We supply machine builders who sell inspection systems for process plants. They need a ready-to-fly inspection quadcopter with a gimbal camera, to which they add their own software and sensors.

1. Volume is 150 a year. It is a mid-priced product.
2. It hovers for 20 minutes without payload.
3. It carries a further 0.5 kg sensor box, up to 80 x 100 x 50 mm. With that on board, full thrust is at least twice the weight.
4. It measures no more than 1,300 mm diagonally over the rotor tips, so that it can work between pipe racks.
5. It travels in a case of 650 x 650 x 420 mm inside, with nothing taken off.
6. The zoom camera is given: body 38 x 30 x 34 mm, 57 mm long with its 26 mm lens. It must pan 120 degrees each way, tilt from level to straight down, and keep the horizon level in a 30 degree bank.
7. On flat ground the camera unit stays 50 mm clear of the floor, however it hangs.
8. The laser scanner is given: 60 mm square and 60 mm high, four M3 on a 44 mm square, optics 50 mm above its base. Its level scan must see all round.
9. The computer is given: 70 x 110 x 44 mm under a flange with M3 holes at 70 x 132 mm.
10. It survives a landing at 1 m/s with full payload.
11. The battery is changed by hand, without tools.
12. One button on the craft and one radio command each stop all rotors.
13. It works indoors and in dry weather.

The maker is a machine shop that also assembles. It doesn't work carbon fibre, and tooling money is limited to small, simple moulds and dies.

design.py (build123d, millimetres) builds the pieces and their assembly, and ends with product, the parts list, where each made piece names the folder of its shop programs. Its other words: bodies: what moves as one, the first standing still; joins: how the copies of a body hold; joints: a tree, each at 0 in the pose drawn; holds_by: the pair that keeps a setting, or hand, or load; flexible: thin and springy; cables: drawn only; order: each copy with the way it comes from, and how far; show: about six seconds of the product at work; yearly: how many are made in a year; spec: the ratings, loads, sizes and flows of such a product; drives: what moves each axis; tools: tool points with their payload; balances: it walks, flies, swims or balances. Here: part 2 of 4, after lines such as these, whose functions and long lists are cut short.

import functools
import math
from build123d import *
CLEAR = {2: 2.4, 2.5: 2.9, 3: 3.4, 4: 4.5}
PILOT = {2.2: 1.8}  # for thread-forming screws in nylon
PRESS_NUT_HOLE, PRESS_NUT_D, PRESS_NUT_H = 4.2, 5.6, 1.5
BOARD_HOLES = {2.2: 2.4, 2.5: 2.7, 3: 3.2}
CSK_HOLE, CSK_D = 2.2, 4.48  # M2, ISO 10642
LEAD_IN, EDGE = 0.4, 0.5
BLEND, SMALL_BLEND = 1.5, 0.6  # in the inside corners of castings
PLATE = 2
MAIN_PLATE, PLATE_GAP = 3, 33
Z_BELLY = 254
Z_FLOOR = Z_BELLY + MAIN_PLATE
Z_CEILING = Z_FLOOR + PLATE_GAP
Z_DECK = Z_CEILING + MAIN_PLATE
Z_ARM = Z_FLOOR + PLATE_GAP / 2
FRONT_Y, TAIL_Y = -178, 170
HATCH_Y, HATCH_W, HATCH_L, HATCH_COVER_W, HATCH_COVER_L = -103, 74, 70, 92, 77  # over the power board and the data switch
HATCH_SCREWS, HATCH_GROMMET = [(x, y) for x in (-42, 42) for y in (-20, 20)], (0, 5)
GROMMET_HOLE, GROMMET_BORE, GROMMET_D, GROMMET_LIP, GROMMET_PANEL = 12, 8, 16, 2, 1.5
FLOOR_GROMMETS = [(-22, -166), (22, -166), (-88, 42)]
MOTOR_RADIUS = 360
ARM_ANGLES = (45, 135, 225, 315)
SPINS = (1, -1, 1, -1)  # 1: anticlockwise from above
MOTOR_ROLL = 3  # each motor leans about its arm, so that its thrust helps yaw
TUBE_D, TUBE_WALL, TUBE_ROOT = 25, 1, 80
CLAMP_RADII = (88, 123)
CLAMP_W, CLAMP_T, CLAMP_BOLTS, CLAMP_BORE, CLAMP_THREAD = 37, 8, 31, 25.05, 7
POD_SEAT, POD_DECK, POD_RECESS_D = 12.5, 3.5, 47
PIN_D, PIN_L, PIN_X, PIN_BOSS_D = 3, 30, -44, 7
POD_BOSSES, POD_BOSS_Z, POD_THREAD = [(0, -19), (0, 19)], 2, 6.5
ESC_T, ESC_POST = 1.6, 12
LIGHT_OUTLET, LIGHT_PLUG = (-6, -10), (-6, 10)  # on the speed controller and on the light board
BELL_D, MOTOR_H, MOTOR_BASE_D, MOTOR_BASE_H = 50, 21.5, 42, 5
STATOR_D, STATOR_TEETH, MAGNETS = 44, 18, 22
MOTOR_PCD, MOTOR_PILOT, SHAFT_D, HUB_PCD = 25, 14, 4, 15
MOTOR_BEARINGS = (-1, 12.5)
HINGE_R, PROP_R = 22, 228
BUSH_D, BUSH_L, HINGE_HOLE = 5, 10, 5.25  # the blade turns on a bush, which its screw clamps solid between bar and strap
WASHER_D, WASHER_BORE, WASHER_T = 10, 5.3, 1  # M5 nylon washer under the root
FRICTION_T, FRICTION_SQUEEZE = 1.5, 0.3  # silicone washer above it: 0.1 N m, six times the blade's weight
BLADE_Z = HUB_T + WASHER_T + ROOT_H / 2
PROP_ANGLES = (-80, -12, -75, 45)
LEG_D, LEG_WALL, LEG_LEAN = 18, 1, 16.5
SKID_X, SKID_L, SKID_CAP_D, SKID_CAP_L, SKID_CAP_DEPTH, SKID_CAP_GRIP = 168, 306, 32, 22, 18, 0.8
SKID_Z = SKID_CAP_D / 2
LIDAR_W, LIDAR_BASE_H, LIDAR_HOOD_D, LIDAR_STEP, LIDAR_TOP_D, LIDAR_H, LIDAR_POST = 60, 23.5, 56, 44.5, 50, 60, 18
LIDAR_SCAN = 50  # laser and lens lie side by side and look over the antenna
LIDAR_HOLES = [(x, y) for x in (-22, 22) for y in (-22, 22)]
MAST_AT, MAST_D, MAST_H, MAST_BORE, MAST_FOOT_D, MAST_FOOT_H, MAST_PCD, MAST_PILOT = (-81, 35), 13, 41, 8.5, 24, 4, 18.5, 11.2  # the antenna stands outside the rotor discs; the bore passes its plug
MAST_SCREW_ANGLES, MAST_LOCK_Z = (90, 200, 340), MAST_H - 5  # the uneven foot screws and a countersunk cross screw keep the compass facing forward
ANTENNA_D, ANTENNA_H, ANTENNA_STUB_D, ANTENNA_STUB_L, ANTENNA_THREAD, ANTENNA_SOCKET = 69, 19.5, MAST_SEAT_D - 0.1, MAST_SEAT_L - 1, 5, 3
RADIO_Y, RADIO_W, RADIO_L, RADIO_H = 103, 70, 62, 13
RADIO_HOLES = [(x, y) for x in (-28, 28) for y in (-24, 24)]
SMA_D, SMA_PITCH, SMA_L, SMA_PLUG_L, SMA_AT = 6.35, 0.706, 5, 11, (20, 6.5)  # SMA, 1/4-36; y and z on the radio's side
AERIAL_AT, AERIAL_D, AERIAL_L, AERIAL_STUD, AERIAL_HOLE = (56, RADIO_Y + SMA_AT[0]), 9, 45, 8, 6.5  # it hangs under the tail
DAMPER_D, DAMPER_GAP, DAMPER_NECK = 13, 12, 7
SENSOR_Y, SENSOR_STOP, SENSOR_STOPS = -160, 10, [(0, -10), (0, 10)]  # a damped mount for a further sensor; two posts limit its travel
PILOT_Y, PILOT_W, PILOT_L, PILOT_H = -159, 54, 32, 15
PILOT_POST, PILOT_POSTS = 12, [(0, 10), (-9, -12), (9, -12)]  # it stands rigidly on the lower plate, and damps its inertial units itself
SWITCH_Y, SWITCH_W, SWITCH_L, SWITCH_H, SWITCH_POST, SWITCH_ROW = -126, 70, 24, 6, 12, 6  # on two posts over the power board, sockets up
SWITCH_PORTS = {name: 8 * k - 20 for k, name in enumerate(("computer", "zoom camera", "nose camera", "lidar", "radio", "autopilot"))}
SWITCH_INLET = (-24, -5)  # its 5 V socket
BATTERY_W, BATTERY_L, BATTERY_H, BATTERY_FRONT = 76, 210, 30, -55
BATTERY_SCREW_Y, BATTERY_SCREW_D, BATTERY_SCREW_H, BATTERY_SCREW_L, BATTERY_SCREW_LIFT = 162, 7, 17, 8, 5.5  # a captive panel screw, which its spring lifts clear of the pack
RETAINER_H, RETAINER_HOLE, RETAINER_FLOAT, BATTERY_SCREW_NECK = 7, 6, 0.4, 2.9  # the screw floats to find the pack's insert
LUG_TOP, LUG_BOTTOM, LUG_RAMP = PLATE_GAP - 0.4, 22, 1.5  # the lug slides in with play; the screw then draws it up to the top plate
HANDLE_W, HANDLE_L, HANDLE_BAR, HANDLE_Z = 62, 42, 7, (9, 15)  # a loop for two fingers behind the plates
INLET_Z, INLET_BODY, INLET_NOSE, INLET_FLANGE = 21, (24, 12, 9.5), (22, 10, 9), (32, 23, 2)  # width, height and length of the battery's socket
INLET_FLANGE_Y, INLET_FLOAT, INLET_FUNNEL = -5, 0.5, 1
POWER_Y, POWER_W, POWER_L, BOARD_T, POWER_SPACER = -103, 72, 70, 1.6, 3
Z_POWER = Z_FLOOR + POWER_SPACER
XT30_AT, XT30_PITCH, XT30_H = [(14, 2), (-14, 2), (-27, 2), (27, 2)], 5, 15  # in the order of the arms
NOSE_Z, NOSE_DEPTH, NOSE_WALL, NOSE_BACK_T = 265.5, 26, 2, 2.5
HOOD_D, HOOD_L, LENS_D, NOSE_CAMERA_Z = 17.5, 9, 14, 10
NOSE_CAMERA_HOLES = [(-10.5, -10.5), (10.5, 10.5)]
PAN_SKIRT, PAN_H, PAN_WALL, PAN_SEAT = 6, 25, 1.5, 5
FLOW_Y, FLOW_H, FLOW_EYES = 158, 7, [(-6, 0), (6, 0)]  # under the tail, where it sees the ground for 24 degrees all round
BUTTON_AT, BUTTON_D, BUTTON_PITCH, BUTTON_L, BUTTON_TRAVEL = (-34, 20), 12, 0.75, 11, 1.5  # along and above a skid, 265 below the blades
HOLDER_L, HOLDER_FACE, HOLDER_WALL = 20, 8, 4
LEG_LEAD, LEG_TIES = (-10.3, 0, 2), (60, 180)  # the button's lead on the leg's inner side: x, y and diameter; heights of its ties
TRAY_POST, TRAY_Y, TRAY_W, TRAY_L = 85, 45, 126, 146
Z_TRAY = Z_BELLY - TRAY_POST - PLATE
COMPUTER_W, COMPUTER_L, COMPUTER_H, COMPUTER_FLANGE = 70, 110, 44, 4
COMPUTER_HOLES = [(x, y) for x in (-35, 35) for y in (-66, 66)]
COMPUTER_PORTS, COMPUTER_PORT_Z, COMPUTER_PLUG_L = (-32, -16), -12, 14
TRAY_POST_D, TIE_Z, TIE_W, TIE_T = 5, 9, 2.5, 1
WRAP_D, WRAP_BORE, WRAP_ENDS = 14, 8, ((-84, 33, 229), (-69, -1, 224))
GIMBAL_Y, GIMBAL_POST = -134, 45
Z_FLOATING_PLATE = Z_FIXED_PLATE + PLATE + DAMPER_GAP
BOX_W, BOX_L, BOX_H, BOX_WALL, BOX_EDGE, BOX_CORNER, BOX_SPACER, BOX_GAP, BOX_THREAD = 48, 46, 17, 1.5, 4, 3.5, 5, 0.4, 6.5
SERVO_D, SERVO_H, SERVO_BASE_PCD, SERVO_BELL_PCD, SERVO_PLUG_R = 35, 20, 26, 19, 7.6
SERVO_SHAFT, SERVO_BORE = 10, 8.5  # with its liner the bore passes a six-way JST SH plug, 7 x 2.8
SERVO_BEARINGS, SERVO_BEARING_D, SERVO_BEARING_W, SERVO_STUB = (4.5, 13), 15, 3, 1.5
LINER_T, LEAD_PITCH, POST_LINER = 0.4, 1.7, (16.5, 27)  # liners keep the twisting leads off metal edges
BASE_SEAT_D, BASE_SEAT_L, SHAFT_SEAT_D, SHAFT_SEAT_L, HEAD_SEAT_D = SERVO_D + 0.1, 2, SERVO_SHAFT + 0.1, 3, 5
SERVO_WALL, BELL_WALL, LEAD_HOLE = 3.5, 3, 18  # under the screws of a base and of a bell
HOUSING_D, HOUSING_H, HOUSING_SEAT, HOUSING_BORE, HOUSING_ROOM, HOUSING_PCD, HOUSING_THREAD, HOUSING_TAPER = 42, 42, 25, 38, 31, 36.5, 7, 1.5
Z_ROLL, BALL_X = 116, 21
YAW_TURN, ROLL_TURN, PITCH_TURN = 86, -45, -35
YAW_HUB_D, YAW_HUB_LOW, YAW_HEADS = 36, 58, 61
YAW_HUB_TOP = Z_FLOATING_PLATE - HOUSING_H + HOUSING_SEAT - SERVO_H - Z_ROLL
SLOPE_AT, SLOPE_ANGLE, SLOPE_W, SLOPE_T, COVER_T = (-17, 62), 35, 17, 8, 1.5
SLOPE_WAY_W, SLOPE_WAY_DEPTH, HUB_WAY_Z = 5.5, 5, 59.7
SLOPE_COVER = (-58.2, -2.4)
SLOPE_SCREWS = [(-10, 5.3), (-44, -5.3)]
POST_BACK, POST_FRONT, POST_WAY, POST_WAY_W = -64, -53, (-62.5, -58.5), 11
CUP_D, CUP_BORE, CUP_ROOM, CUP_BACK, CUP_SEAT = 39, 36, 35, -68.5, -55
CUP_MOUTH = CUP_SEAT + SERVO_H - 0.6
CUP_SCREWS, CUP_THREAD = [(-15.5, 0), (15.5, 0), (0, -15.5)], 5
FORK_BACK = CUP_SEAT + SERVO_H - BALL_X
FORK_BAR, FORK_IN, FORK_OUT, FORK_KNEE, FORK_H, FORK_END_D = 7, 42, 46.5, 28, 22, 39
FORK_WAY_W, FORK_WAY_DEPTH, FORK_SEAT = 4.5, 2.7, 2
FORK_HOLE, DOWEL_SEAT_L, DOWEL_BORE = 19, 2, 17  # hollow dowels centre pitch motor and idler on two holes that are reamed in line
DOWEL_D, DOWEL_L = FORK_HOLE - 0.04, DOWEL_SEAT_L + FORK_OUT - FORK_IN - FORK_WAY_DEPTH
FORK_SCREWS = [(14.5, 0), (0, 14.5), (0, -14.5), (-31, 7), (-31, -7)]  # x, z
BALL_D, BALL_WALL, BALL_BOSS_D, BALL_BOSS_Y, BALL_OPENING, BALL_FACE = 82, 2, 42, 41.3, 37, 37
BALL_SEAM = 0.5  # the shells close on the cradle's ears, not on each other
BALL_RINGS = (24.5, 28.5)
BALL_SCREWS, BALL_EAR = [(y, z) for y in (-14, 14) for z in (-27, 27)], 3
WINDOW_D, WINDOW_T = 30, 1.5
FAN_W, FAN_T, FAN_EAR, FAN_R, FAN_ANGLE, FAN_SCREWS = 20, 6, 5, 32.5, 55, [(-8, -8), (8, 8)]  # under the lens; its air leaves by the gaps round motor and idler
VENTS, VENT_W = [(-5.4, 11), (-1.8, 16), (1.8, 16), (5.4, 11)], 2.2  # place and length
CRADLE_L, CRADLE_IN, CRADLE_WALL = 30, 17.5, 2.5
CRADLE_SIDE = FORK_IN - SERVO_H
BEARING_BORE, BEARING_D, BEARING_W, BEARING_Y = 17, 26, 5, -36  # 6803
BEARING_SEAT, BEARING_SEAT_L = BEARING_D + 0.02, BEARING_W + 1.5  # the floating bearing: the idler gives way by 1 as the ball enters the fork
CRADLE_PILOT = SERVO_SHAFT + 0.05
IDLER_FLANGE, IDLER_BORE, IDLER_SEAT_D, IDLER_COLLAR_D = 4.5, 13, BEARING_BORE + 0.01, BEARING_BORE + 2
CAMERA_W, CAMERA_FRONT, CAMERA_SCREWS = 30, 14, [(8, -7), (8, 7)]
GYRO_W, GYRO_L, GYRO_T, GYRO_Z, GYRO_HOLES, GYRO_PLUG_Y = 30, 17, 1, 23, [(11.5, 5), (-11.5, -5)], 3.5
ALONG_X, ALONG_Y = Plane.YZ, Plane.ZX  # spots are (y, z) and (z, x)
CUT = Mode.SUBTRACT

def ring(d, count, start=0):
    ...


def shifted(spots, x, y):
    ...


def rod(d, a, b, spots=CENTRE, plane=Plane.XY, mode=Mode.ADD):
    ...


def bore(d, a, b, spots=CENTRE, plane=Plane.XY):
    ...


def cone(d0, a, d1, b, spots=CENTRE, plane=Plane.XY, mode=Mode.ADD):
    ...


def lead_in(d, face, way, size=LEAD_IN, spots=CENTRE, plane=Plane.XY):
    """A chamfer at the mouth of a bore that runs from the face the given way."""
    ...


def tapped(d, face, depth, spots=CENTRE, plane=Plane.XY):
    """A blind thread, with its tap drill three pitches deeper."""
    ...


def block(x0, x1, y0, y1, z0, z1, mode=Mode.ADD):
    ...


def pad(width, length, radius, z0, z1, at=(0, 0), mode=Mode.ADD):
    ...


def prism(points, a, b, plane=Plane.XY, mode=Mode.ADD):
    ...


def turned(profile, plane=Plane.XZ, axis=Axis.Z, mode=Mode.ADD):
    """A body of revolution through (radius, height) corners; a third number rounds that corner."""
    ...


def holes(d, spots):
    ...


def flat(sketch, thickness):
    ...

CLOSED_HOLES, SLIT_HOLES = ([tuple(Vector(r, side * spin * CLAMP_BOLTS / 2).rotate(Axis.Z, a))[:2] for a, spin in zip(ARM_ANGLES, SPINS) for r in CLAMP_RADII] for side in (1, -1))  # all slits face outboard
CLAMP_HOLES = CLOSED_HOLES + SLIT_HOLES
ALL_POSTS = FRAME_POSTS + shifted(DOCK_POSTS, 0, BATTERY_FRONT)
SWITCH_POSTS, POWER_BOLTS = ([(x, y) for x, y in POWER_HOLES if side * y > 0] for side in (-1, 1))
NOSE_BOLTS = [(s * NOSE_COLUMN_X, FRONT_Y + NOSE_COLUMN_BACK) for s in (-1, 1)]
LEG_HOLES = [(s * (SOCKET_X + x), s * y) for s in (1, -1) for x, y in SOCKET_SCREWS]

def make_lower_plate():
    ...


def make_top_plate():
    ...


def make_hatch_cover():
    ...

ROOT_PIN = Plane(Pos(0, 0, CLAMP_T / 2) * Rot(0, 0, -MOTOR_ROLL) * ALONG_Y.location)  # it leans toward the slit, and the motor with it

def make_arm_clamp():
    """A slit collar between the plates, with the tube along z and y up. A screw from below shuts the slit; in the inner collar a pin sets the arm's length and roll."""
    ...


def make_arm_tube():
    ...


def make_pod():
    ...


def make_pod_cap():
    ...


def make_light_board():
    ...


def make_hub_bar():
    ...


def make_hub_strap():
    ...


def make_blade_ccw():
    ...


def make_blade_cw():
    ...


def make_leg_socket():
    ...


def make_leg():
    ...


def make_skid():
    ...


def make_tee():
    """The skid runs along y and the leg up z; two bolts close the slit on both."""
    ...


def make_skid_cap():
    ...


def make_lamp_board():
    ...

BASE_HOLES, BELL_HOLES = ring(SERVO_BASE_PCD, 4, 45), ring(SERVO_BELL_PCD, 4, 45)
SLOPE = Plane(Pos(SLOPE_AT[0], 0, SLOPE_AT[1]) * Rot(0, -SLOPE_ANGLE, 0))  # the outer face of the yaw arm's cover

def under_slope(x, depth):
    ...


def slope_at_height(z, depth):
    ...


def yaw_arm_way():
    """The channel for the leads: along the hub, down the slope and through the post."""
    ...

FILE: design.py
def yaw_arm_body(stock=0):
    """Hub, sloping arm and roll motor cup as they are cast; the yaw axis is z and the roll axis x."""
    step, neck = YAW_HUB_LOW + 5, SERVO_BELL_PCD / 2 + 3.5
    with BuildPart() as arm:
        with BuildSketch(Plane.XZ) as side:
            Polygon((POST_BACK, 12), (POST_FRONT, 12), under_slope(POST_FRONT, SLOPE_T), slope_at_height(YAW_HUB_LOW + 1, SLOPE_T), under_slope(-14, COVER_T), under_slope(POST_BACK, COVER_T), align=None)
            fillet(side.vertices().sort_by_distance((*under_slope(POST_FRONT, SLOPE_T), 0))[0], 4)
        extrude(amount=SLOPE_W / 2, both=True)
        turned([(0, YAW_HUB_LOW), (YAW_HUB_D / 2, YAW_HUB_LOW), (YAW_HUB_D / 2, step), (neck, step, BLEND), (neck, YAW_HUB_TOP + stock), (0, YAW_HUB_TOP + stock)])
        rod(CUP_D, CUP_BACK - stock, CUP_MOUTH, plane=ALONG_X)
        fillet(arm.edges(Select.NEW), BLEND)
        bore(CUP_BORE - 2 * stock, CUP_SEAT + BASE_SEAT_L, CUP_MOUTH, plane=ALONG_X)
        bore(BASE_SEAT_D - 2 * stock, CUP_SEAT + stock, CUP_MOUTH, plane=ALONG_X)
        with BuildSketch(ALONG_X.offset(CUP_BACK - stock)) as room:
            Circle(CUP_ROOM / 2)
            holes(5.5, CUP_SCREWS)
            fillet(room.vertices().filter_by(lambda v: len(room.edges().filter_by(lambda e: e.distance_to(v) < 1e-3)) == 2 and abs(math.hypot(v.X, v.Y) - CUP_ROOM / 2) < 1e-3), 1)
        extrude(amount=CUP_SEAT - SERVO_WALL - CUP_BACK + stock, mode=CUT)
        bore(LEAD_HOLE, CUP_BACK, CUP_MOUTH, plane=ALONG_X)
        add(yaw_arm_way(), mode=CUT)
    return arm.part


def make_yaw_arm():
    with BuildPart() as arm:
        add(yaw_arm_body())
        bore(SHAFT_SEAT_D, YAW_HUB_TOP - SHAFT_SEAT_L, YAW_HUB_TOP)
        bore(CLEAR[2.5], YAW_HUB_LOW, YAW_HUB_TOP, BELL_HOLES)
        bore(HEAD_SEAT_D, YAW_HUB_LOW - 1, YAW_HEADS, BELL_HOLES)
        bore(CLEAR[2.5], CUP_SEAT - SERVO_WALL, CUP_SEAT, BASE_HOLES, ALONG_X)
        lead_in(CUP_BORE, CUP_MOUTH, -1, plane=ALONG_X)
        tapped(2, CUP_BACK, CUP_THREAD, CUP_SCREWS, ALONG_X)
        bore(2, -COVER_T, -SLOPE_T, SLOPE_SCREWS, SLOPE)
    return arm.part


def countersunk(face, way, spots, plane=Plane.XY, wall=COVER_T):
    """Holes for M2 screws to ISO 10642."""
    bore(CSK_HOLE, face, face + way * wall, spots, plane)
    cone(CSK_D, face, CSK_HOLE, face + way * (CSK_D - CSK_HOLE) / 2, spots, plane, CUT)


def make_arm_cover():
    with BuildPart() as cover:
        block(*SLOPE_COVER, -SLOPE_W / 2, SLOPE_W / 2, -COVER_T, 0)
        chamfer(cover.edges().filter_by(Axis.X).group_by(Axis.Z)[-1], 0.5)
        block(SLOPE_COVER[0] + 8, SLOPE_COVER[1] - 2, 0.2 - SLOPE_WAY_W / 2, SLOPE_WAY_W / 2 - 0.2, -COVER_T - 0.5, -COVER_T)  # tongue in the channel
        countersunk(0, -1, SLOPE_SCREWS)
    return cover.part


def make_roll_cover():
    with BuildPart() as cover:
        turned([(0, 0.4), (7, 0.4), (7.4, 0), (CUP_D / 2 - 0.8, 0), (CUP_D / 2, 0.8), (CUP_D / 2, COVER_T), (0, COVER_T)])
        rod(24.8, COVER_T, COVER_T + 1)  # spigot between the three bosses
        bore(22.4, COVER_T, COVER_T + 1)
        countersunk(0, 1, CUP_SCREWS)
    return cover.part


def fork_line(out):
    """One side of the fork's outer face in plan, moved outward by so much."""
    slip = out * math.tan(math.radians(22.5))
    return [(FORK_BACK - out, FORK_KNEE + slip), (FORK_BACK + FORK_OUT - FORK_KNEE - slip, FORK_OUT + out), (FORK_END_D, FORK_OUT + out)]


def fork_side():
    with BuildSketch(Plane.XZ, mode=Mode.PRIVATE) as side:
        Circle(FORK_END_D / 2)
        Rectangle(70, FORK_H, align=(Align.MAX, Align.CENTER))
        fillet(side.vertices().filter_by(lambda v: -FORK_END_D < v.X < -1 and abs(v.Y) > 1), 16)
    return side.sketch


def fork_way(side):
    """The channel for the leads, from the roll axis round one side to the pitch axis."""
    knee, bend, _ = fork_line(-FORK_WAY_DEPTH)
    floor = FORK_BACK + FORK_BAR - 1.5
    points = [(-80, 0), (floor, 0), (floor, knee[1] + floor - knee[0]), bend, (-14, bend[1]), (-14, FORK_IN - 1), (0, FORK_IN - 1), (0, 80), (-80, 80)]
    with BuildPart(mode=Mode.PRIVATE) as way:
        prism([(x, side * y) for x, y in points], -FORK_WAY_W / 2, FORK_WAY_W / 2)
    return way.part


def fork_body(stock=0):
    """The fork as it is cast, about the ball's centre; the roll axis is x and the pitch axis y."""
    front = FORK_BACK + FORK_BAR
    half = [*fork_line(0), (FORK_END_D, FORK_IN), (front + FORK_IN - FORK_KNEE + 0.5, FORK_IN), (front, FORK_KNEE - 0.5)]
    with BuildPart() as fork:
        with BuildSketch() as plan:
            Polygon(*half, *[(x, -y) for x, y in reversed(half)], align=None)
            fillet(plan.vertices().filter_by(lambda v: v.X < 0 and (abs(v.X - front) < 0.01 or abs(abs(v.Y) - FORK_IN) < 0.01)), 6)
        extrude(amount=FORK_END_D, both=True)
        extrude(fork_side(), 60, both=True, mode=Mode.INTERSECT)
        rod(CUP_BORE, FORK_BACK - stock, FORK_BACK + 3, plane=ALONG_X)
        for side in (1, -1):
            rod(SERVO_D + 1, side * (FORK_IN - stock), side * (FORK_IN + 1), plane=ALONG_Y)
            add(fork_way(side), mode=CUT)
        bore(FORK_HOLE - 2 * stock, -60, 60, plane=ALONG_Y)
    return fork.part


def make_fork():
    with BuildPart() as fork:
        add(fork_body())
        bore(SHAFT_SEAT_D, FORK_BACK, FORK_BACK + SHAFT_SEAT_L, plane=ALONG_X)
        bore(CLEAR[2.5], FORK_BACK, FORK_BACK + FORK_BAR, BELL_HOLES, ALONG_X)
        bore(CLEAR[2.5], -60, 60, BASE_HOLES, ALONG_Y)
        for s in (1, -1):
            bore(HEAD_SEAT_D, s * (FORK_IN + FORK_SEAT), s * FORK_OUT, BASE_HOLES, ALONG_Y)
            bore(2, s * (FORK_IN - 1), s * FORK_OUT, [(z, x) for x, z in FORK_SCREWS], ALONG_Y)
    return fork.part


def make_fork_cover():
    start = CUP_D / 2 + 1.5
    with BuildPart() as cover:
        prism([(FORK_BACK, start), *fork_line(0), *reversed(fork_line(COVER_T)), (FORK_BACK - COVER_T, start)], -FORK_END_D, FORK_END_D)
        extrude(fork_side(), 60, both=True, mode=Mode.INTERSECT)
        rod(2.4, FORK_OUT - FORK_WAY_DEPTH + 0.2, FORK_OUT, [(s * (DOWEL_BORE / 2 - 0.5), 0) for s in (1, -1)], ALONG_Y)  # pegs that keep the dowel in
        bore(13, FORK_OUT + COVER_T - 0.3, FORK_OUT + COVER_T, plane=ALONG_Y)
        countersunk(FORK_OUT + COVER_T, -1, [(z, x) for x, z in FORK_SCREWS], ALONG_Y)
    return cover.part


IDLER_SHOULDER = FORK_IN + BEARING_Y
IDLER_L = IDLER_SHOULDER + BEARING_W + 0.5


def make_idler():
    """The hollow stub opposite the pitch motor; it carries the camera's lead."""
    r, collar, rim, seat = IDLER_SEAT_D / 2, IDLER_COLLAR_D / 2, SERVO_D / 2, FORK_HOLE / 2
    with BuildPart() as idler:
        turned([(IDLER_BORE / 2, DOWEL_SEAT_L), (seat, DOWEL_SEAT_L), (seat, LEAD_IN), (seat + LEAD_IN, 0), (rim - EDGE, 0), (rim, EDGE), (rim, IDLER_FLANGE), (collar, IDLER_FLANGE),
                (collar, IDLER_SHOULDER), (r, IDLER_SHOULDER), (r, IDLER_L - LEAD_IN), (r - LEAD_IN, IDLER_L), (IDLER_BORE / 2, IDLER_L)])
        bore(2.5, 0, IDLER_FLANGE, BASE_HOLES)
    return idler.part


def make_pitch_dowel():
    r = DOWEL_D / 2
    with BuildPart() as dowel:
        turned([(DOWEL_BORE / 2, 0), (r, 0), (r, DOWEL_L - LEAD_IN), (r - LEAD_IN, DOWEL_L), (DOWEL_BORE / 2, DOWEL_L)])
    return dowel.part


@functools.cache
def ball_body():
    """The whole ball, hollow, with its two bosses on the pitch axis y."""
    r = BALL_D / 2
    with BuildPart(mode=Mode.PRIVATE) as ball:
        with BuildSketch(mode=Mode.PRIVATE) as section:
            Circle(r)
            Polygon((0, -BALL_BOSS_Y), (BALL_BOSS_D / 2, -BALL_BOSS_Y), (BALL_BOSS_D / 2 + 0.5, -36), (24.5, -35.4), (25.5, -30), (25.5, 30), (24.5, 35.4), (BALL_BOSS_D / 2 + 0.5, 36),
                    (BALL_BOSS_D / 2, BALL_BOSS_Y), (0, BALL_BOSS_Y), align=None)
            holes(0.9, [(math.sqrt(r * r - y * y), s * y) for y in BALL_RINGS for s in (1, -1)])
            Circle(r - BALL_WALL, mode=CUT)
            with Locations((BALL_OPENING / 2, 0)):
                Rectangle(BALL_D, 2 * BALL_D, align=(Align.MAX, Align.CENTER), mode=CUT)
        revolve(section.sketch.rotate(Axis.Y, 90), Axis.Y)
    return ball.part


def ball_bosses(side):
    with BuildPart(mode=Mode.PRIVATE) as bosses:
        rod(7, side * BALL_EAR / 2, side * BALL_D / 2, BALL_SCREWS, ALONG_X)
        Sphere(BALL_D / 2 - 1, mode=Mode.INTERSECT)
    return bosses.part


FAN = Plane(Rot(0, 90 + FAN_ANGLE, 0) * Pos(0, 0, FAN_R))  # the fan's seat; z points out of the ball


def make_front_shell():
    with BuildPart() as seat:
        with BuildSketch(FAN):
            RectangleRounded(FAN_W, FAN_W, 2)
        extrude(amount=BALL_D / 2 - FAN_R)
        Sphere(BALL_D / 2 - 1, mode=Mode.INTERSECT)
        bore(FAN_W - 2, 0, BALL_D, plane=FAN)
    with BuildPart() as shell:
        add(ball_body())
        block(-50, BALL_SEAM / 2, -50, 50, -50, 50, CUT)
        block(BALL_FACE, 50, -50, 50, -50, 50, CUT)
        add(ball_bosses(1))
        add(seat.part)
        rod(WINDOW_D + 5, BALL_FACE - 3.5, BALL_FACE, plane=ALONG_X)
        bore(WINDOW_D - 3, 0, BALL_FACE, plane=ALONG_X)
        bore(WINDOW_D + 0.3, BALL_FACE - WINDOW_T - 0.5, BALL_FACE, plane=ALONG_X)
        lead_in(WINDOW_D + 0.3, BALL_FACE, -1, plane=ALONG_X)
        bore(2.6, 0, BALL_D / 2, BALL_SCREWS, ALONG_X)
        bore(4.8, 4, BALL_D / 2, BALL_SCREWS, ALONG_X)
        bore(PILOT[2.2], 0, FAN_EAR + 0.2, FAN_SCREWS, FAN)
        with BuildSketch(FAN):
            for x, length in VENTS:
                with Locations((x, 0)):
                    SlotOverall(length, VENT_W, 90)
        extrude(amount=BALL_D / 2, mode=CUT)
    return shell.part


def make_rear_shell():
    inner = BALL_D / 2 - BALL_WALL
    with BuildPart() as lip:
        turned([(inner - 1.5, -3), (inner + 0.5, -3), (inner + 0.5, -0.5), (inner - 0.4, -0.5), (inner - 0.45, 1.5), (inner - 0.8, 2), (inner - 1.5, 2)], Plane.YX, Axis.X)
        block(-5, 5, -22, 22, -50, 50, Mode.INTERSECT)
    with BuildPart() as shell:
        add(ball_body())
        block(-BALL_SEAM / 2, 50, -50, 50, -50, 50, CUT)
        add(ball_bosses(-1))
        add(lip.part)
        bore(PILOT[2.2], -11, 0, BALL_SCREWS, ALONG_X)
    return shell.part


def make_cradle():
    """Holds the camera between the pitch motor's bell and the bearing; the shells clamp its four ears."""
    out, wall = CRADLE_IN + CRADLE_WALL, CRADLE_SIDE - BELL_WALL
    with BuildPart() as cradle:
        block(-CRADLE_L / 2, CRADLE_L / 2, -CRADLE_SIDE, CRADLE_SIDE, -out, out)
        fillet(cradle.edges().filter_by(Axis.X), 3)
        rod(BEARING_D + 6, BEARING_Y, -wall, plane=ALONG_Y)
        for y, z in BALL_SCREWS:
            block(-BALL_EAR / 2, BALL_EAR / 2, y - 4, y + 4, math.copysign(CRADLE_IN, z), z)
        rod(8, -BALL_EAR / 2, BALL_EAR / 2, BALL_SCREWS, ALONG_X)
        rod(5.5, out, GYRO_Z, GYRO_HOLES)
        block(-CRADLE_L, CRADLE_L, -wall, wall, -CRADLE_IN, CRADLE_IN, CUT)
        bore(BEARING_D - 2, BEARING_Y, 0, plane=ALONG_Y)
        bore(BEARING_SEAT, BEARING_Y, BEARING_Y + BEARING_SEAT_L, plane=ALONG_Y)
        lead_in(BEARING_SEAT, BEARING_Y, 1, plane=ALONG_Y)
        bore(CRADLE_PILOT, 0, CRADLE_SIDE, plane=ALONG_Y)
        lead_in(CRADLE_PILOT, CRADLE_SIDE, -1, plane=ALONG_Y)
        bore(CLEAR[2.5], 0, CRADLE_SIDE, BELL_HOLES, ALONG_Y)
        bore(2.6, -BALL_EAR, BALL_EAR, BALL_SCREWS, ALONG_X)
        bore(CLEAR[2.5], -out, 0, CAMERA_SCREWS)
        bore(PILOT[2.2], 0, GYRO_Z, GYRO_HOLES)
    return cradle.part


def make_gyro_board():
    with BuildSketch() as board:
        RectangleRounded(GYRO_W, GYRO_L, 2)
        holes(BOARD_HOLES[2.2], GYRO_HOLES)
    return flat(board.sketch, GYRO_T)


# ================================================================ bought units
def make_motor_base():
    with BuildPart() as base:
        rod(MOTOR_BASE_D, 0, MOTOR_BASE_H)
        bore(17, 0, MOTOR_BASE_H, ring(MOTOR_BASE_D - 2, 4))  # open between the four arms
        rod(15, 0, 16.5)
        rod(MOTOR_PILOT, -1.5, 0)
        bore(8, -1.5, 17)
        bore(11, -1.5, MOTOR_BEARINGS[0] + 4)
        bore(11, MOTOR_BEARINGS[1], 17)
        bore(3, 0, MOTOR_BASE_H, ring(MOTOR_PCD, 4, 45))
    return base.part


def stator_teeth(d, hub, root, teeth, z0, z1):
    with BuildSketch(Plane.XY.offset(z0), mode=Mode.PRIVATE) as lamination:
        Circle(d / 2)
        Circle(hub / 2, mode=CUT)
        with PolarLocations(root / 2, teeth, 180 / teeth):
            Rectangle(d / 2, d * 0.03, align=(Align.MIN, Align.CENTER), mode=CUT)
    extrude(lamination.sketch, z1 - z0)


def make_motor_stator():
    with BuildPart() as stator:
        stator_teeth(STATOR_D, 15, 25.5, STATOR_TEETH, 7.5, 15.5)
        with Locations((0, 0, 11.5)), PolarLocations(16.6, STATOR_TEETH):
            Box(8, 3.6, 12)  # the coils stand out above and below the stack
    return stator.part


def make_motor_ring():
    with BuildPart() as flux:
        rod(BELL_D, 5.5, 17.5)
        bore(BELL_D - 2.4, 5.5, 17.5)
        with Locations((0, 0, 11.5)), PolarLocations(STATOR_D / 2 + 1.2, MAGNETS):
            Box(1.8, 5, 9)
    return flux.part


def make_motor_bell():
    r = BELL_D / 2
    with BuildPart() as bell:
        turned([(0, MOTOR_BEARINGS[0]), (SHAFT_D / 2, MOTOR_BEARINGS[0]), (SHAFT_D / 2, 17), (10.5, 17), (10.5, 18.5), (r - 2, 18.5), (r - 2, 17.5), (r, 17.5), (r, 18.8), (r - 5.5, MOTOR_H),
                (SHAFT_D / 2, MOTOR_H), (SHAFT_D / 2, MOTOR_H + 3), (SHAFT_D / 2 - 0.5, MOTOR_H + 3.5), (0, MOTOR_H + 3.5)])
        with BuildSketch(Plane.XY.offset(18)):
            with PolarLocations(16, 6, 30):
                RectangleRounded(6.5, 10, 2)  # air windows
        extrude(amount=4, mode=CUT)
        bore(3, 17, MOTOR_H, ring(HUB_PCD, 4))
    return bell.part


def sleeve(d, hole, length):
    with BuildPart() as piece:
        turned([(hole / 2, 0), (d / 2 - 0.2, 0), (d / 2, 0.2), (d / 2, length - 0.2), (d / 2 - 0.2, length), (hole / 2, length)])
    return piece.part


ESC_LEADS = [(-3.6, -2), (3.6, -2), (-3.6, -5.2)]  # plus, minus and signal: across the arm, and below the board


def make_speed_controller():
    with BuildPart() as esc:
        pad(38, 28, 8, 0, ESC_T)
        pad(9, 45, 4.4, 0, ESC_T)
        pad(22, 11, 1, ESC_T, ESC_T + 3.5)  # six transistors under a heat plate
        pad(9, 28, 1, ESC_T, ESC_T + 3.5)
        rod(8, 1, 15, [(0, -3.8)], ALONG_X)  # input capacitor
        for y, z in ESC_LEADS:
            block(-17, -12, y - 1.8, y + 1.8, z - 1.7, 0)
        pad(6, 4, 0.5, -3, 0, LIGHT_OUTLET)
        bore(2.7, 0, ESC_T, POD_BOSSES)
    return esc.part


def make_thermal_pad():
    """As fitted: squeezed by 1 between the controller and the pod."""
    with BuildPart() as gap_pad:
        block(-4, 4, -13, 13, 0, POD_SEAT - POD_DECK - POD_BOSS_Z - 3.5)
    return gap_pad.part


def make_servo_base():
    pilot, race, (low, high) = FORK_HOLE / 2, SERVO_BEARING_D / 2, SERVO_BEARINGS
    with BuildPart() as base:
        turned([(pilot + LEAD_IN, 0), (SERVO_D / 2 - 0.5, 0), (SERVO_D / 2, 0.5), (SERVO_D / 2, 6), (8.7, 6), (8.7, 16), (race, 16), (race, high), (6.7, high), (6.7, low + SERVO_BEARING_W),
                (race, low + SERVO_BEARING_W), (race, 4), (9.1, 4), (9.1, DOWEL_SEAT_L), (pilot, DOWEL_SEAT_L), (pilot, LEAD_IN)])
        bore(2.5, 0, 5, BASE_HOLES)
    return base.part


def make_servo_stator():
    with BuildPart() as stator:
        stator_teeth(28, 17.4, 19.4, 12, 8, 14)
        with Locations((0, 0, 11)), PolarLocations(11.5, 12):
            Box(3.6, 3.4, 9)
    return stator.part


def make_servo_encoder():
    with BuildPart() as encoder:
        rod(18.2, 3, 4)
        bore(13, 3, 4)
        block(-8.6, -6.6, -2.5, 2.5, 2, 3)  # socket for phases and encoder
        block(6.6, 8.6, -1.5, 1.5, 2.1, 3)  # Hall sensor
    return encoder.part


def make_servo_bell():
    r, shaft = SERVO_D / 2 - 0.25, SERVO_SHAFT / 2
    with BuildPart() as bell:
        turned([(SERVO_BORE / 2, 1), (6.2, 1), (6.2, 3.5), (shaft, 3.5), (shaft, 16.5), (r - 1.5, 16.5), (r - 1.5, 6.5), (r, 6.5), (r, SERVO_H - 0.5), (r - 0.5, SERVO_H), (shaft, SERVO_H),
                (shaft, SERVO_H + SERVO_STUB - 0.3), (shaft - 0.3, SERVO_H + SERVO_STUB), (SERVO_BORE / 2, SERVO_H + SERVO_STUB)])  # with the encoder's magnet ring at the shaft's foot
        with Locations((0, 0, 11)), PolarLocations(15.1, 14):
            Box(1.6, 5, 7)
        bore(2.5, 16.5, SERVO_H, BELL_HOLES)
    return bell.part


def make_lidar_base():
    with BuildPart() as base:
        pad(LIDAR_W, LIDAR_W, 5, 0, LIDAR_BASE_H)
        chamfer(base.edges().group_by(Axis.Z)[-1], 0.6)
        bore(LIDAR_HOOD_D - 10, 8, LIDAR_BASE_H)
        rod(16, 8, LIDAR_BASE_H - 2)  # the scan motor's stator
        bore(6.1, 9, LIDAR_BASE_H)
        bore(3, 0, 7, LIDAR_HOLES)
        block(-LIDAR_W / 2, 0.4 - LIDAR_W / 2, 4, 20, 4, 17, CUT)  # recess for the type plate
    return base.part


def make_lidar_hood():
    r, top, step, high = LIDAR_HOOD_D / 2, LIDAR_TOP_D / 2, LIDAR_STEP - LIDAR_BASE_H, LIDAR_H - LIDAR_BASE_H
    with BuildPart() as hood:
        turned([(r - 1.5, 0), (r, 0), (r - 0.5, step, 1), (top, step), (top - 0.3, high - 3.5), (top - 3.5, high, 2), (0, high), (0, high - 1.5), (top - 4, high - 1.5), (top - 1.8, high - 4),
                (top - 1.5, step - 1.5), (r - 2, step - 1.5)])
    return hood.part


def make_lidar_head():
    with BuildPart() as head:
        rod(6, 9, LIDAR_BASE_H)
        rod(44, LIDAR_BASE_H - 1, LIDAR_BASE_H + 2)
        pad(30, 24, 4, LIDAR_BASE_H + 2, LIDAR_H - 4)
        rod(11, 0, 18, [(-3.5, LIDAR_SCAN)], ALONG_X)  # receiving lens
        rod(6, 0, 18, [(6, LIDAR_SCAN)], ALONG_X)  # laser
    return head.part


def make_antenna():
    """Its metal stub enters the mast; the stub's one tapped hole faces aft, and the lead's socket lies in its foot."""
    r, stub = ANTENNA_D / 2, ANTENNA_STUB_D / 2
    with BuildPart() as antenna:
        turned([(0, -ANTENNA_STUB_L), (stub - EDGE, -ANTENNA_STUB_L), (stub, EDGE - ANTENNA_STUB_L), (stub, 0), (MAST_D / 2 + 0.2, 0), (MAST_D / 2 + 0.6, 4, 2.5), (r - 2, 4, 1.5), (r, 11, 1.5),
                (r - 3, 14.5, 3), (8, ANTENNA_H, 20), (0, ANTENNA_H)])
        bore(2, stub, stub - ANTENNA_THREAD, [(MAST_LOCK_Z - MAST_H, 0)], ALONG_Y)
        block(-2.6, 2.6, -1.5, 1.5, -ANTENNA_STUB_L, ANTENNA_SOCKET - ANTENNA_STUB_L, CUT)  # four-way JST SH
    return antenna.part


def make_radio():
    with BuildPart() as radio:
        pad(RADIO_W, RADIO_L, 3, 0, RADIO_H)
        with Locations((0, 0, RADIO_H)), GridLocations(5, 1, 11, 1):
            Box(2.5, RADIO_L - 12, 4, mode=CUT)  # cooling ribs
        rod(SMA_D, RADIO_W / 2, RADIO_W / 2 + SMA_L, [SMA_AT], ALONG_X)  # the aerial's socket
        rod(5, -RADIO_W / 2 - 1.5, -RADIO_W / 2, [SMA_AT], ALONG_X)  # status lamp
        for x in (4, 12):
            block(x - 3, x + 3, -RADIO_L / 2, 1 - RADIO_L / 2, 3, 8, CUT)
        bore(3, 0, 6, RADIO_HOLES)
    return radio.part


def make_aerial():
    """Hangs under its shoulder, which is z = 0."""
    r = AERIAL_D / 2
    with BuildPart() as aerial:
        turned([(0, -AERIAL_L), (r - 0.7, -AERIAL_L, 2.5), (r, -10), (r, 0), (SMA_D / 2, 0), (SMA_D / 2, AERIAL_STUD - EDGE), (SMA_D / 2 - EDGE, AERIAL_STUD), (0, AERIAL_STUD)])
    return aerial.part


def make_aerial_plug():
    with BuildPart() as plug:
        prism(ring(8 / math.cos(math.pi / 6), 6), 0, 6)
        rod(4.5, 6, SMA_PLUG_L - 1)
        bore(SMA_D, 0, SMA_L - 1)
    return plug.part


def panel_nut(d, across):
    with BuildPart() as nut:
        prism(ring(across / math.cos(math.pi / 6), 6), 0, 2)
        bore(d, 0, 2)
    return nut.part


def make_button_body():
    """The panel's face is z = 0, and the body lies above it."""
    r = BUTTON_D / 2
    with BuildPart() as body:
        turned([(4.5, -1.5), (r + 0.5, -1.5), (r + 1, 0), (r, 0), (r, BUTTON_L), (0, BUTTON_L), (0, 2 + BUTTON_TRAVEL), (4.5, 2 + BUTTON_TRAVEL)])
    return body.part


def make_button_cap():
    with BuildPart() as cap:
        turned([(0, -3), (4.45, -3, 1), (4.45, 2), (0, 2)])
    return cap.part


def make_autopilot():
    with BuildPart() as pilot:
        pad(PILOT_W, PILOT_L, 3, 0, PILOT_H)
        chamfer(pilot.edges().group_by(Axis.Z)[-1], 1)
        for s in (-1, 1):
            block(s * PILOT_W / 2, s * (PILOT_W / 2 - 1), -11, 12, 2, 12, CUT)  # rows of JST GH sockets
        bore(3, 0, 7, PILOT_POSTS)
    return pilot.part


def make_data_switch():
    with BuildPart() as switch:
        pad(SWITCH_W, SWITCH_L, 2, 0, BOARD_T)
        for x in SWITCH_PORTS.values():
            block(x - 3.7, x + 3.7, SWITCH_ROW - 2.1, SWITCH_ROW + 2.1, BOARD_T, SWITCH_H)  # four-way JST GH sockets
        pad(5.8, 4.2, 0.5, BOARD_T, SWITCH_H, SWITCH_INLET)  # two-way JST GH socket
        block(-20, 20, -9, 0, BOARD_T, BOARD_T + 2)  # switch chip and magnetics
        bore(BOARD_HOLES[3], 0, BOARD_T, shifted(SWITCH_POSTS, 0, POWER_Y - SWITCH_Y))
    return switch.part


def make_flow_sensor():
    with BuildPart() as sensor:
        pad(28, 16, 2, 0, FLOW_H)
        rod(7, -1, 0, FLOW_EYES)
    return sensor.part


def make_receiver():
    with BuildPart() as receiver:
        pad(34, 18, 2, 0, 7)
    return receiver.part


def xt_shape(width, height, a, b, plane, mode=Mode.ADD):
    """The keyed outline of an XT plug: two corners are cut off."""
    w, h, key = width / 2, height / 2, height / 4
    prism([(-w, -h), (w - key, -h), (w, key - h), (w, h - key), (w - key, h), (-w, h)], a, b, plane, mode)


def facing_front(z):
    return Plane(Pos(0, 0, z) * Plane.XZ.location)

def make_battery():
    """The front is y = 0, with the live contacts sunk in a funnel; at the tail are a lug for the thumb screw and a handle."""
    lug, (width, height, depth) = BATTERY_SCREW_Y - BATTERY_FRONT, INLET_NOSE
    with BuildPart() as ramped:
        pad(26, 18, 4, LUG_BOTTOM, LUG_TOP, (0, lug - 2))
        chamfer(ramped.edges().group_by(Axis.Z)[-1], LUG_RAMP)
    with BuildPart() as handle:
        pad(HANDLE_W, HANDLE_L + 10, 10, *HANDLE_Z, (0, BATTERY_L + HANDLE_L / 2 - 5))
        pad(HANDLE_W - 2 * HANDLE_BAR, HANDLE_L - HANDLE_BAR, 5, *HANDLE_Z, (0, BATTERY_L + (HANDLE_L - HANDLE_BAR) / 2), CUT)
        fillet(handle.edges().filter_by(Axis.Z, reverse=True), 1.5)
    with BuildPart() as battery:
        block(-BATTERY_W / 2, BATTERY_W / 2, 0, BATTERY_L, 0, BATTERY_H)
        chamfer(battery.edges(), 1.5)
        xt_shape(width + 0.2, height + 0.2, -depth - 1, 0, facing_front(INLET_Z), CUT)
        chamfer(battery.faces().sort_by(Axis.Y)[0].inner_wires()[0].edges(), INLET_FUNNEL)
        add([ramped.part, handle.part])
        bore(4, LUG_BOTTOM, LUG_TOP, [(0, lug)])
        lead_in(4, LUG_TOP, -1, spots=[(0, lug)])
    return battery.part


def make_battery_socket():
    """About its axis, with the pack's front at y = 0."""
    (body_w, body_h, body_l), (width, height, depth), (flange_w, flange_h, flange_t) = INLET_BODY, INLET_NOSE, INLET_FLANGE
    with BuildPart() as socket:
        xt_shape(width, height, -depth, 1, facing_front(0))
        chamfer(socket.edges().group_by(Axis.Y)[-1], 0.8)
        block(-body_w / 2, body_w / 2, -body_l, -1, -body_h / 2, body_h / 2)
        block(-flange_w / 2, flange_w / 2, INLET_FLANGE_Y, INLET_FLANGE_Y + flange_t, -flange_h / 2, flange_h / 2)
    return socket.part


def make_screw_retainer():
    """Its knurled shank broaches the laminate and is drawn at the hole's size"""
    with BuildPart() as retainer:
        rod(BATTERY_SCREW_D, 0, RETAINER_H)
        rod(RETAINER_HOLE + 0.04, 0.2 - MAIN_PLATE, 0)
        bore(4 + 2 * RETAINER_FLOAT, -MAIN_PLATE, BATTERY_SCREW_LIFT - MAIN_PLATE + EDGE)
        bore(BATTERY_SCREW_NECK + 2 * RETAINER_FLOAT, -MAIN_PLATE, RETAINER_H)  # too narrow for the thread
    return retainer.part


def make_battery_screw():
    r, neck = BATTERY_SCREW_D / 2, BATTERY_SCREW_NECK / 2
    with BuildPart() as screw:
        turned([*shank(4, BATTERY_SCREW_L, -MAIN_PLATE), (neck, -MAIN_PLATE), (neck, RETAINER_H), (r - 0.3, RETAINER_H), (r, RETAINER_H + 0.3), (r, BATTERY_SCREW_H - EDGE),
                (r - EDGE, BATTERY_SCREW_H), (0, BATTERY_SCREW_H)])
    return screw.part


def make_arm_socket():
    with BuildPart() as socket:
        xt_shape(10.2, 5.2, 0, 4, Plane.XY)
        xt_shape(8.8, 3.8, 4, 10, Plane.XY)
        rod(1.6, -BOARD_T - 1, 0, [(s * XT30_PITCH / 2, 0) for s in (-1, 1)])
    return socket.part


def make_arm_plug():
    with BuildPart() as plug:
        xt_shape(10.2, 5.2, 4, XT30_H, Plane.XY)
        xt_shape(8.76, 3.76, 4, 10, Plane.XY, CUT)
    return plug.part


def make_deck_plug():
    with BuildPart() as plug:
        xt_shape(16, 10, -14, 14, facing_front(5))
        for y in (-9, -7, -5, 5, 7, 9):
            block(-5, 4, y - 0.4, y + 0.4, 9.6, 10, CUT)  # grips
    return plug.part


def make_computer():
    """Hangs under its flange, whose top is z = 0."""
    w, low = COMPUTER_W / 2, -COMPUTER_FLANGE - COMPUTER_H
    with BuildPart() as computer:
        pad(COMPUTER_W, COMPUTER_L, 3, low, -COMPUTER_FLANGE)
        with Locations((-w, 0, low + 10.5), (w, 0, low + 10.5)), GridLocations(1, 18, 1, 5):
            Box(8, 13, 2.4, mode=CUT)  # air slots
        for z in (-16, -22):
            block(-4, 21, -COMPUTER_L / 2, 5 - COMPUTER_L / 2, z - 2, z + 2, CUT)  # USB sockets
        with Locations((0, 0, low)), GridLocations(5, 1, 13, 1):
            Box(2.6, COMPUTER_L - 12, 12, mode=CUT)  # cooling ribs
        bore(6, -w, 6 - w, [(y, COMPUTER_PORT_Z) for y in COMPUTER_PORTS], ALONG_X)
    return computer.part


def make_computer_flange():
    with BuildPart() as flange:
        pad(2 * COMPUTER_HOLES[-1][0] + 10, 2 * COMPUTER_HOLES[-1][1] + 10, 5, -COMPUTER_FLANGE, 0)
        bore(CLEAR[3], -COMPUTER_FLANGE, 0, COMPUTER_HOLES)
    return flange.part


def make_computer_plug():
    with BuildPart() as plug:
        turned([(0, -5.5), (2.6, -5.5), (3, -5), (3, 0), (4.2, 0), (4.2, 8), (2.6, COMPUTER_PLUG_L), (0, COMPUTER_PLUG_L)])
    return plug.part


def make_nose_camera():
    with BuildPart() as camera:
        pad(26, 26, 2, 0, BOARD_T)
        pad(14.5, 14.5, 3, BOARD_T, 9)
        rod(12, 9, 16)  # M12 x 0.5 lens mount
        rod(LENS_D, 16, NOSE_DEPTH + HOOD_L - 0.5 - NOSE_CAMERA_Z)
        block(-4, 4, -3, 1, -3, 0)
        bore(2.4, 0, BOARD_T, NOSE_CAMERA_HOLES)
    return camera.part


def make_zoom_camera():
    with BuildPart() as camera:
        block(-24, CAMERA_FRONT, -CAMERA_W / 2, CAMERA_W / 2, -CRADLE_IN, CRADLE_IN - 1.5)
        chamfer(camera.edges().filter_by(Axis.X), 2)
        rod(26, CAMERA_FRONT, 33, plane=ALONG_X)
        cone(23, 33, 16, 31, plane=ALONG_X, mode=CUT)
        bore(2.5, -CRADLE_IN, 4.5 - CRADLE_IN, CAMERA_SCREWS)
    return camera.part


def make_camera_window():
    with BuildPart() as window:
        rod(WINDOW_D, 0, WINDOW_T)
    return window.part


def make_camera_fan():
    """Its inlet face is z = 0."""
    with BuildPart() as fan:
        pad(FAN_W, FAN_W, 2, -FAN_T, 0)
        bore(FAN_W - 1.6, -FAN_T, 0)
        rod(10, -FAN_T, -0.5)
        with Locations((0, 0, 0.5 - FAN_T)), PolarLocations(7, 4):
            Box(5, 1.2, 1)  # struts
        with Locations((0, 0, -2.6)), PolarLocations(6.6, 7), Locations(Rot(35, 0, 0)):
            Box(4, 4.4, 0.5)  # blades
        bore(2.3, -FAN_T, 0, FAN_SCREWS)
        bore(4.4, -FAN_T, -FAN_EAR, FAN_SCREWS)
    return fan.part


def make_damper(panel):
    """Stands on top of one plate and carries another; its necks sit in both."""
    r, neck = DAMPER_D / 2, DAMPER_NECK / 2
    half = [(2, -panel - 1.4), (r - 1.2, -panel - 1.4, 0.6), (r - 1.2, -panel), (neck, -panel), (neck, 0), (r - 1.2, 0), (r - 1.2, 1), (r - 2, 1.6), (r, 4, 2.5)]
    with BuildPart() as damper:
        turned(half + [(p[0], DAMPER_GAP - p[1], *p[2:]) for p in reversed(half)] + [(2, DAMPER_GAP - 3), (r - 2, DAMPER_GAP / 2), (2, 3)])
    return damper.part


def make_grommet():
    r, hole = GROMMET_D / 2, GROMMET_HOLE / 2
    with BuildPart() as grommet:
        turned([(GROMMET_BORE / 2, -GROMMET_LIP, 0.4), (r, -GROMMET_LIP, 0.8), (r, 0), (hole, 0), (hole, GROMMET_PANEL), (r, GROMMET_PANEL),
                (r, GROMMET_PANEL + GROMMET_LIP, 0.8), (GROMMET_BORE / 2, GROMMET_PANEL + GROMMET_LIP, 0.4)])
    return grommet.part


def make_lead_bush(hole, length):
    """Sits in the mouth of a hollow shaft; the link or cover that is screwed on shuts its flange in."""
    r, flange = hole / 2, hole / 2 + 0.6
    with BuildPart() as bush:
        turned([(r - LINER_T, -length), (r + 0.02, -length), (r + 0.02, 0), (flange, 0), (flange, 1), (r - LINER_T, 1, 0.6)])
    return bush.part


def make_lead_sleeve():
    """As fitted: flattened in the yaw arm's post."""
    width = POST_WAY[1] - POST_WAY[0]
    with BuildPart() as liner:
        pad(width, POST_WAY_W, 1, *POST_LINER)
        pad(width - 2 * LINER_T, POST_WAY_W - 2 * LINER_T, 1 - LINER_T, *POST_LINER, mode=CUT)
    return liner.part


# ================================================================ standard parts
def key_socket(across, a, b):
    prism(ring(across / math.cos(math.pi / 6), 6), a, b, mode=CUT)


def shank(d, length, top=0):
    return [(0, -length), (0.38 * d, -length), (d / 2, 0.12 * d - length), (d / 2, top)]


@functools.cache
def cap_screw(d, length):
    head, key = {2.5: (4.5, 2), 3: (5.5, 2.5)}[d]
    with BuildPart() as screw:
        turned([*shank(d, length), (head / 2, 0), (head / 2, 0.9 * d), (head / 2 - 0.25, d), (0, d)])
        key_socket(key, 0.45 * d, d)
    return screw.part


@functools.cache
def button_screw(length):
    with BuildPart() as screw:
        turned([*shank(3, length), (2.85, 0), (2.85, 0.25), (2.5, 1.2, 1.5), (1.3, 1.65), (0, 1.65)])
        key_socket(2, 0.6, 1.65)
    return screw.part


def countersunk_screw(length):
    with BuildPart() as screw:
        turned([*shank(2, length, -1.24), (CSK_D / 2, 0), (0, 0)])
        key_socket(1.3, -0.8, 0)
    return screw.part


@functools.cache
def tapping_screw(d, length):
    head, high = {2.2: (4.2, 1.8)}[d]
    with BuildPart() as screw:
        turned([(0, -length), (0.1 * d, -length), (d / 2, 0.8 * d - length), (d / 2, 0), (head / 2, 0), (head / 2, 0.58 * high), (head / 3, high), (0, high)])
        block(-d / 2, d / 2, -0.25, 0.25, high / 2, high, CUT)
        block(-0.25, 0.25, -d / 2, d / 2, high / 2, high, CUT)
    return screw.part


def lock_nut():
    with BuildPart() as nut:
        prism(ring(5.5 / math.cos(math.pi / 6), 6), 0, 2.4)
        cone(5.2, 2.4, 4.4, 4)
        bore(3, 0, 4)
    return nut.part


def press_nut():
    """Its knurled shank, 4.7 across, broaches the laminate and is drawn at the hole's size"""
    with BuildPart() as nut:
        rod(PRESS_NUT_D, 0, PRESS_NUT_H)
        rod(PRESS_NUT_HOLE + 0.04, -PRESS_NUT_H, 0)
        bore(3, -PRESS_NUT_H, PRESS_NUT_H)
    return nut.part


def stud_post(d, length, across):
    """A hexagon standoff, male below and female above."""
    with BuildPart() as post:
        prism(ring(across / math.cos(math.pi / 6), 6, 30), 0, length)
        turned([*shank(d, 6), (0, 0)])
        bore(d, length - 2 * d, length)
    return post.part


def cable_tie(post, leads):
    """Drawn tight round a post or leg and the leads beside it."""
    with BuildSketch() as bundle:
        for x, y, d in [(0, 0, post), *leads]:
            with Locations((x, y)):
                Circle(d / 2)
        make_hull()
    with BuildPart() as tie:
        extrude(offset(bundle.sketch, TIE_T, mode=Mode.PRIVATE), TIE_W)
        block(-4, 0.5, -post / 2 - 0.5, -post / 2 - 4, -1, TIE_W + 1)  # its head
        extrude(bundle.sketch, TIE_W, mode=CUT)
    return tie.part


def cross_pin():
    with BuildPart() as pin:
        turned([(0.9, -PIN_L / 2), (1.2, -PIN_L / 2), (PIN_D / 2, EDGE - PIN_L / 2), (PIN_D / 2, PIN_L / 2 - EDGE), (1.2, PIN_L / 2), (0.9, PIN_L / 2)])
    return pin.part


# ================================================================ where everything stands
FLIP, TO_X, TO_Y = Rot(180, 0, 0), ALONG_X.location, ALONG_Y.location


def at(frame, spots, z, turn=Location()):
    return [frame * Pos(x, y, z) * turn for x, y in spots]


WORLD = Location()
ARMS = [Rot(0, 0, a) * Pos(0, 0, Z_ARM) for a in ARM_ANGLES]
PODS = [arm * Pos(MOTOR_RADIUS, 0, 0) * Rot(spin * MOTOR_ROLL, 0, 0) for arm, spin in zip(ARMS, SPINS)]
MOTORS = [pod * Pos(0, 0, POD_SEAT) for pod in PODS]
BELLS = [motor * Rot(0, 0, prop - arm) for motor, prop, arm in zip(MOTORS, PROP_ANGLES, ARM_ANGLES)]
HUBS = [bell * Pos(0, 0, MOTOR_H) for bell in BELLS]
BLADES = [hub * Rot(0, 0, turn) * Pos(HINGE_R, 0, BLADE_Z) for hub in HUBS for turn in (0, 180)]
CLAMPS = [arm * Pos(r, 0, 0) * Rot(0, 0, 90 + 90 * spin) * Pos(-CLAMP_T / 2, 0, 0) * TO_X for arm, spin in zip(ARMS, SPINS) for r in CLAMP_RADII]
SIDES = [Rot(0, 0, turn) for turn in (0, 180)]
LEGS = [side * Pos(SKID_X, 0, SKID_Z) * Rot(0, -LEG_LEAN, 0) for side in SIDES]
NOSE = Pos(0, FRONT_Y, NOSE_Z) * Rot(90, 0, 0)
POWER, POWER_TOP = Pos(0, POWER_Y, Z_POWER), Pos(0, POWER_Y, Z_POWER + BOARD_T)
OUTLETS = [POWER_TOP * Pos(x, y) * Rot(0, 0, 180 * (x > 0)) for x, y in XT30_AT]
TRAY, LIDAR, MAST = Pos(0, TRAY_Y, Z_TRAY), Pos(0, 0, Z_DECK + LIDAR_POST), Pos(*MAST_AT, Z_DECK)
PILOT_AXIS, SENSOR, GIMBAL, HATCH = Pos(0, PILOT_Y, 0), Pos(0, SENSOR_Y, 0), Pos(0, GIMBAL_Y, 0), Pos(0, HATCH_Y, Z_DECK)
DOCK, SWITCH, BUTTON = Pos(0, BATTERY_FRONT, Z_FLOOR), Pos(0, SWITCH_Y, Z_POWER + BOARD_T + SWITCH_POST), LEGS[0] * Pos(HOLDER_FACE, *BUTTON_AT) * Rot(0, -90, 0)
AERIAL_PLUG = Pos(RADIO_W / 2 + 1, AERIAL_AT[1], Z_DECK + SMA_AT[1]) * TO_X
WRAP_RUN = Vector(WRAP_ENDS[1]) - Vector(WRAP_ENDS[0])
Z_PAN_FLOOR, Z_BOX, Z_HOUSING = Z_BELLY - PAN_H + PAN_WALL, Z_FLOATING_PLATE + PLATE, Z_FLOATING_PLATE - HOUSING_H
YAW = GIMBAL * Pos(0, 0, Z_ROLL) * Rot(0, 0, YAW_TURN - 90)
ROLL = YAW * Pos(BALL_X, 0, 0) * Rot(ROLL_TURN, 0, 0)
BALL = ROLL * Rot(0, PITCH_TURN, 0)
SERVO_BASES = [GIMBAL * Pos(0, 0, Z_HOUSING + HOUSING_SEAT) * FLIP, YAW * Pos(CUP_SEAT, 0, 0) * TO_X * Rot(0, 0, 90), ROLL * Pos(0, FORK_IN, 0) * Rot(90, 0, 180)]
SERVO_BELLS = [YAW * Pos(0, 0, YAW_HUB_TOP + SERVO_H) * FLIP, ROLL * Pos(FORK_BACK - SERVO_H, 0, 0) * TO_X, BALL * Pos(0, FORK_IN, 0) * Rot(90, 0, 0)]
FORK_SIDES = [ROLL, ROLL * FLIP]
GYRO = BALL * Rot(0, 0, 180)

if __name__ == "__main__":
    clamp, arm_tube, pod, pod_cap, light_board = make_arm_clamp(), make_arm_tube(), make_pod(), make_pod_cap(), make_light_board()
    motor_base, motor_stator, motor_ring, motor_bell, motor_bearing = make_motor_base(), make_motor_stator(), make_motor_ring(), make_motor_bell(), sleeve(11, SHAFT_D, 4)
    controller, thermal_pad, controller_post, pin = make_speed_controller(), make_thermal_pad(), stud_post(2.5, ESC_POST, 5), cross_pin()
    hub_bar, hub_strap, blade_ccw, blade_cw = make_hub_bar(), make_hub_strap(), make_blade_ccw(), make_blade_cw()
    bush, washer, friction_washer = sleeve(BUSH_D, 3.2, BUSH_L), sleeve(WASHER_D, WASHER_BORE, WASHER_T), sleeve(WASHER_D, WASHER_BORE, FRICTION_T)
    leg_socket, leg, skid, tee, skid_cap, leg_spacer = make_leg_socket(), make_leg(), make_skid(), make_tee(), make_skid_cap(), sleeve(6, 3, PLATE_GAP)
    frame_post, gimbal_post, tray_post = sleeve(6, 3, PLATE_GAP), sleeve(5, 3, GIMBAL_POST), sleeve(TRAY_POST_D, 3, TRAY_POST)
    lidar_post, pilot_post, power_spacer, box_spacer = stud_post(3, LIDAR_POST, 5.5), stud_post(3, PILOT_POST, 5.5), sleeve(6, 3.2, POWER_SPACER), sleeve(5, 2.7, BOX_SPACER)
    servo_base, servo_stator, servo_encoder, servo_bell, servo_bearing = make_servo_base(), make_servo_stator(), make_servo_encoder(), make_servo_bell(), sleeve(SERVO_BEARING_D, SERVO_SHAFT, SERVO_BEARING_W)
    arm_socket, arm_plug, computer_plug, lamp_board = make_arm_socket(), make_arm_plug(), make_computer_plug(), make_lamp_board()
    gimbal_damper, sensor_damper, grommet = make_damper(PLATE), make_damper(MAIN_PLATE), make_grommet()
    switch_post, sensor_stop, pitch_dowel = sleeve(6, 3, SWITCH_POST), sleeve(6, 3, SENSOR_STOP), make_pitch_dowel()
    fork_cover, lead_bush, nut, pan_nut, cover_screw = make_fork_cover(), make_lead_bush(SERVO_BORE, 4), lock_nut(), press_nut(), countersunk_screw(5)
    leg_tie = cable_tie(LEG_D, [LEG_LEAD])
    assembly = Compound(children=[
        Pos(0, 0, Z_BELLY) * make_lower_plate(),  # Lower plate-1
        Pos(0, 0, Z_CEILING) * make_top_plate(),  # Top plate-1
        *[p * frame_post for p in at(WORLD, ALL_POSTS, Z_FLOOR)],  # Frame post
        *[p * button_screw(8) for p in at(WORLD, ALL_POSTS, Z_BELLY, FLIP) + at(WORLD, ALL_POSTS, Z_DECK)],  # Frame screw
        *[p * grommet for p in at(WORLD, FLOOR_GROMMETS, Z_BELLY) + at(WORLD, [AERIAL_AT], Z_CEILING) + at(HATCH, [HATCH_GROMMET], 0)],  # Grommet
        HATCH * make_hatch_cover(),  # Hatch cover-1
        *[p * pan_nut for p in at(HATCH, HATCH_SCREWS, -MAIN_PLATE, FLIP)],  # Hatch nut
        *[p * button_screw(8) for p in at(HATCH, HATCH_SCREWS, GROMMET_PANEL)],  # Hatch screw
        *[p * clamp for p in CLAMPS],  # Arm clamp
        *[p * ROOT_PIN.location * pin for p in CLAMPS[::2]],  # Root pin
        *[p * button_screw(8) for p in at(WORLD, CLOSED_HOLES, Z_BELLY, FLIP)],  # Clamp screw
        *[p * cap_screw(3, 25) for p in at(WORLD, SLIT_HOLES, Z_BELLY, FLIP)],  # Pinch screw
        *[p * cap_screw(3, 8) for p in at(WORLD, CLAMP_HOLES + LEG_HOLES, Z_DECK)],  # Top screw
        *[p * cap_screw(3, 45) for p in at(WORLD, NOSE_BOLTS, Z_DECK)],  # Frame bolt
        *[p * nut for p in at(WORLD, NOSE_BOLTS, Z_BELLY, FLIP)],  # Frame nut
        *[p * Pos(TUBE_ROOT - MOTOR_RADIUS, 0, 0) * arm_tube for p in PODS],  # Arm tube
        *[p * pod for p in PODS],  # Pod
        *[p * Pos(PIN_X, 0, 0) * pin for p in PODS],  # Pod pin
        *[p * motor_base for p in MOTORS],  # Motor base
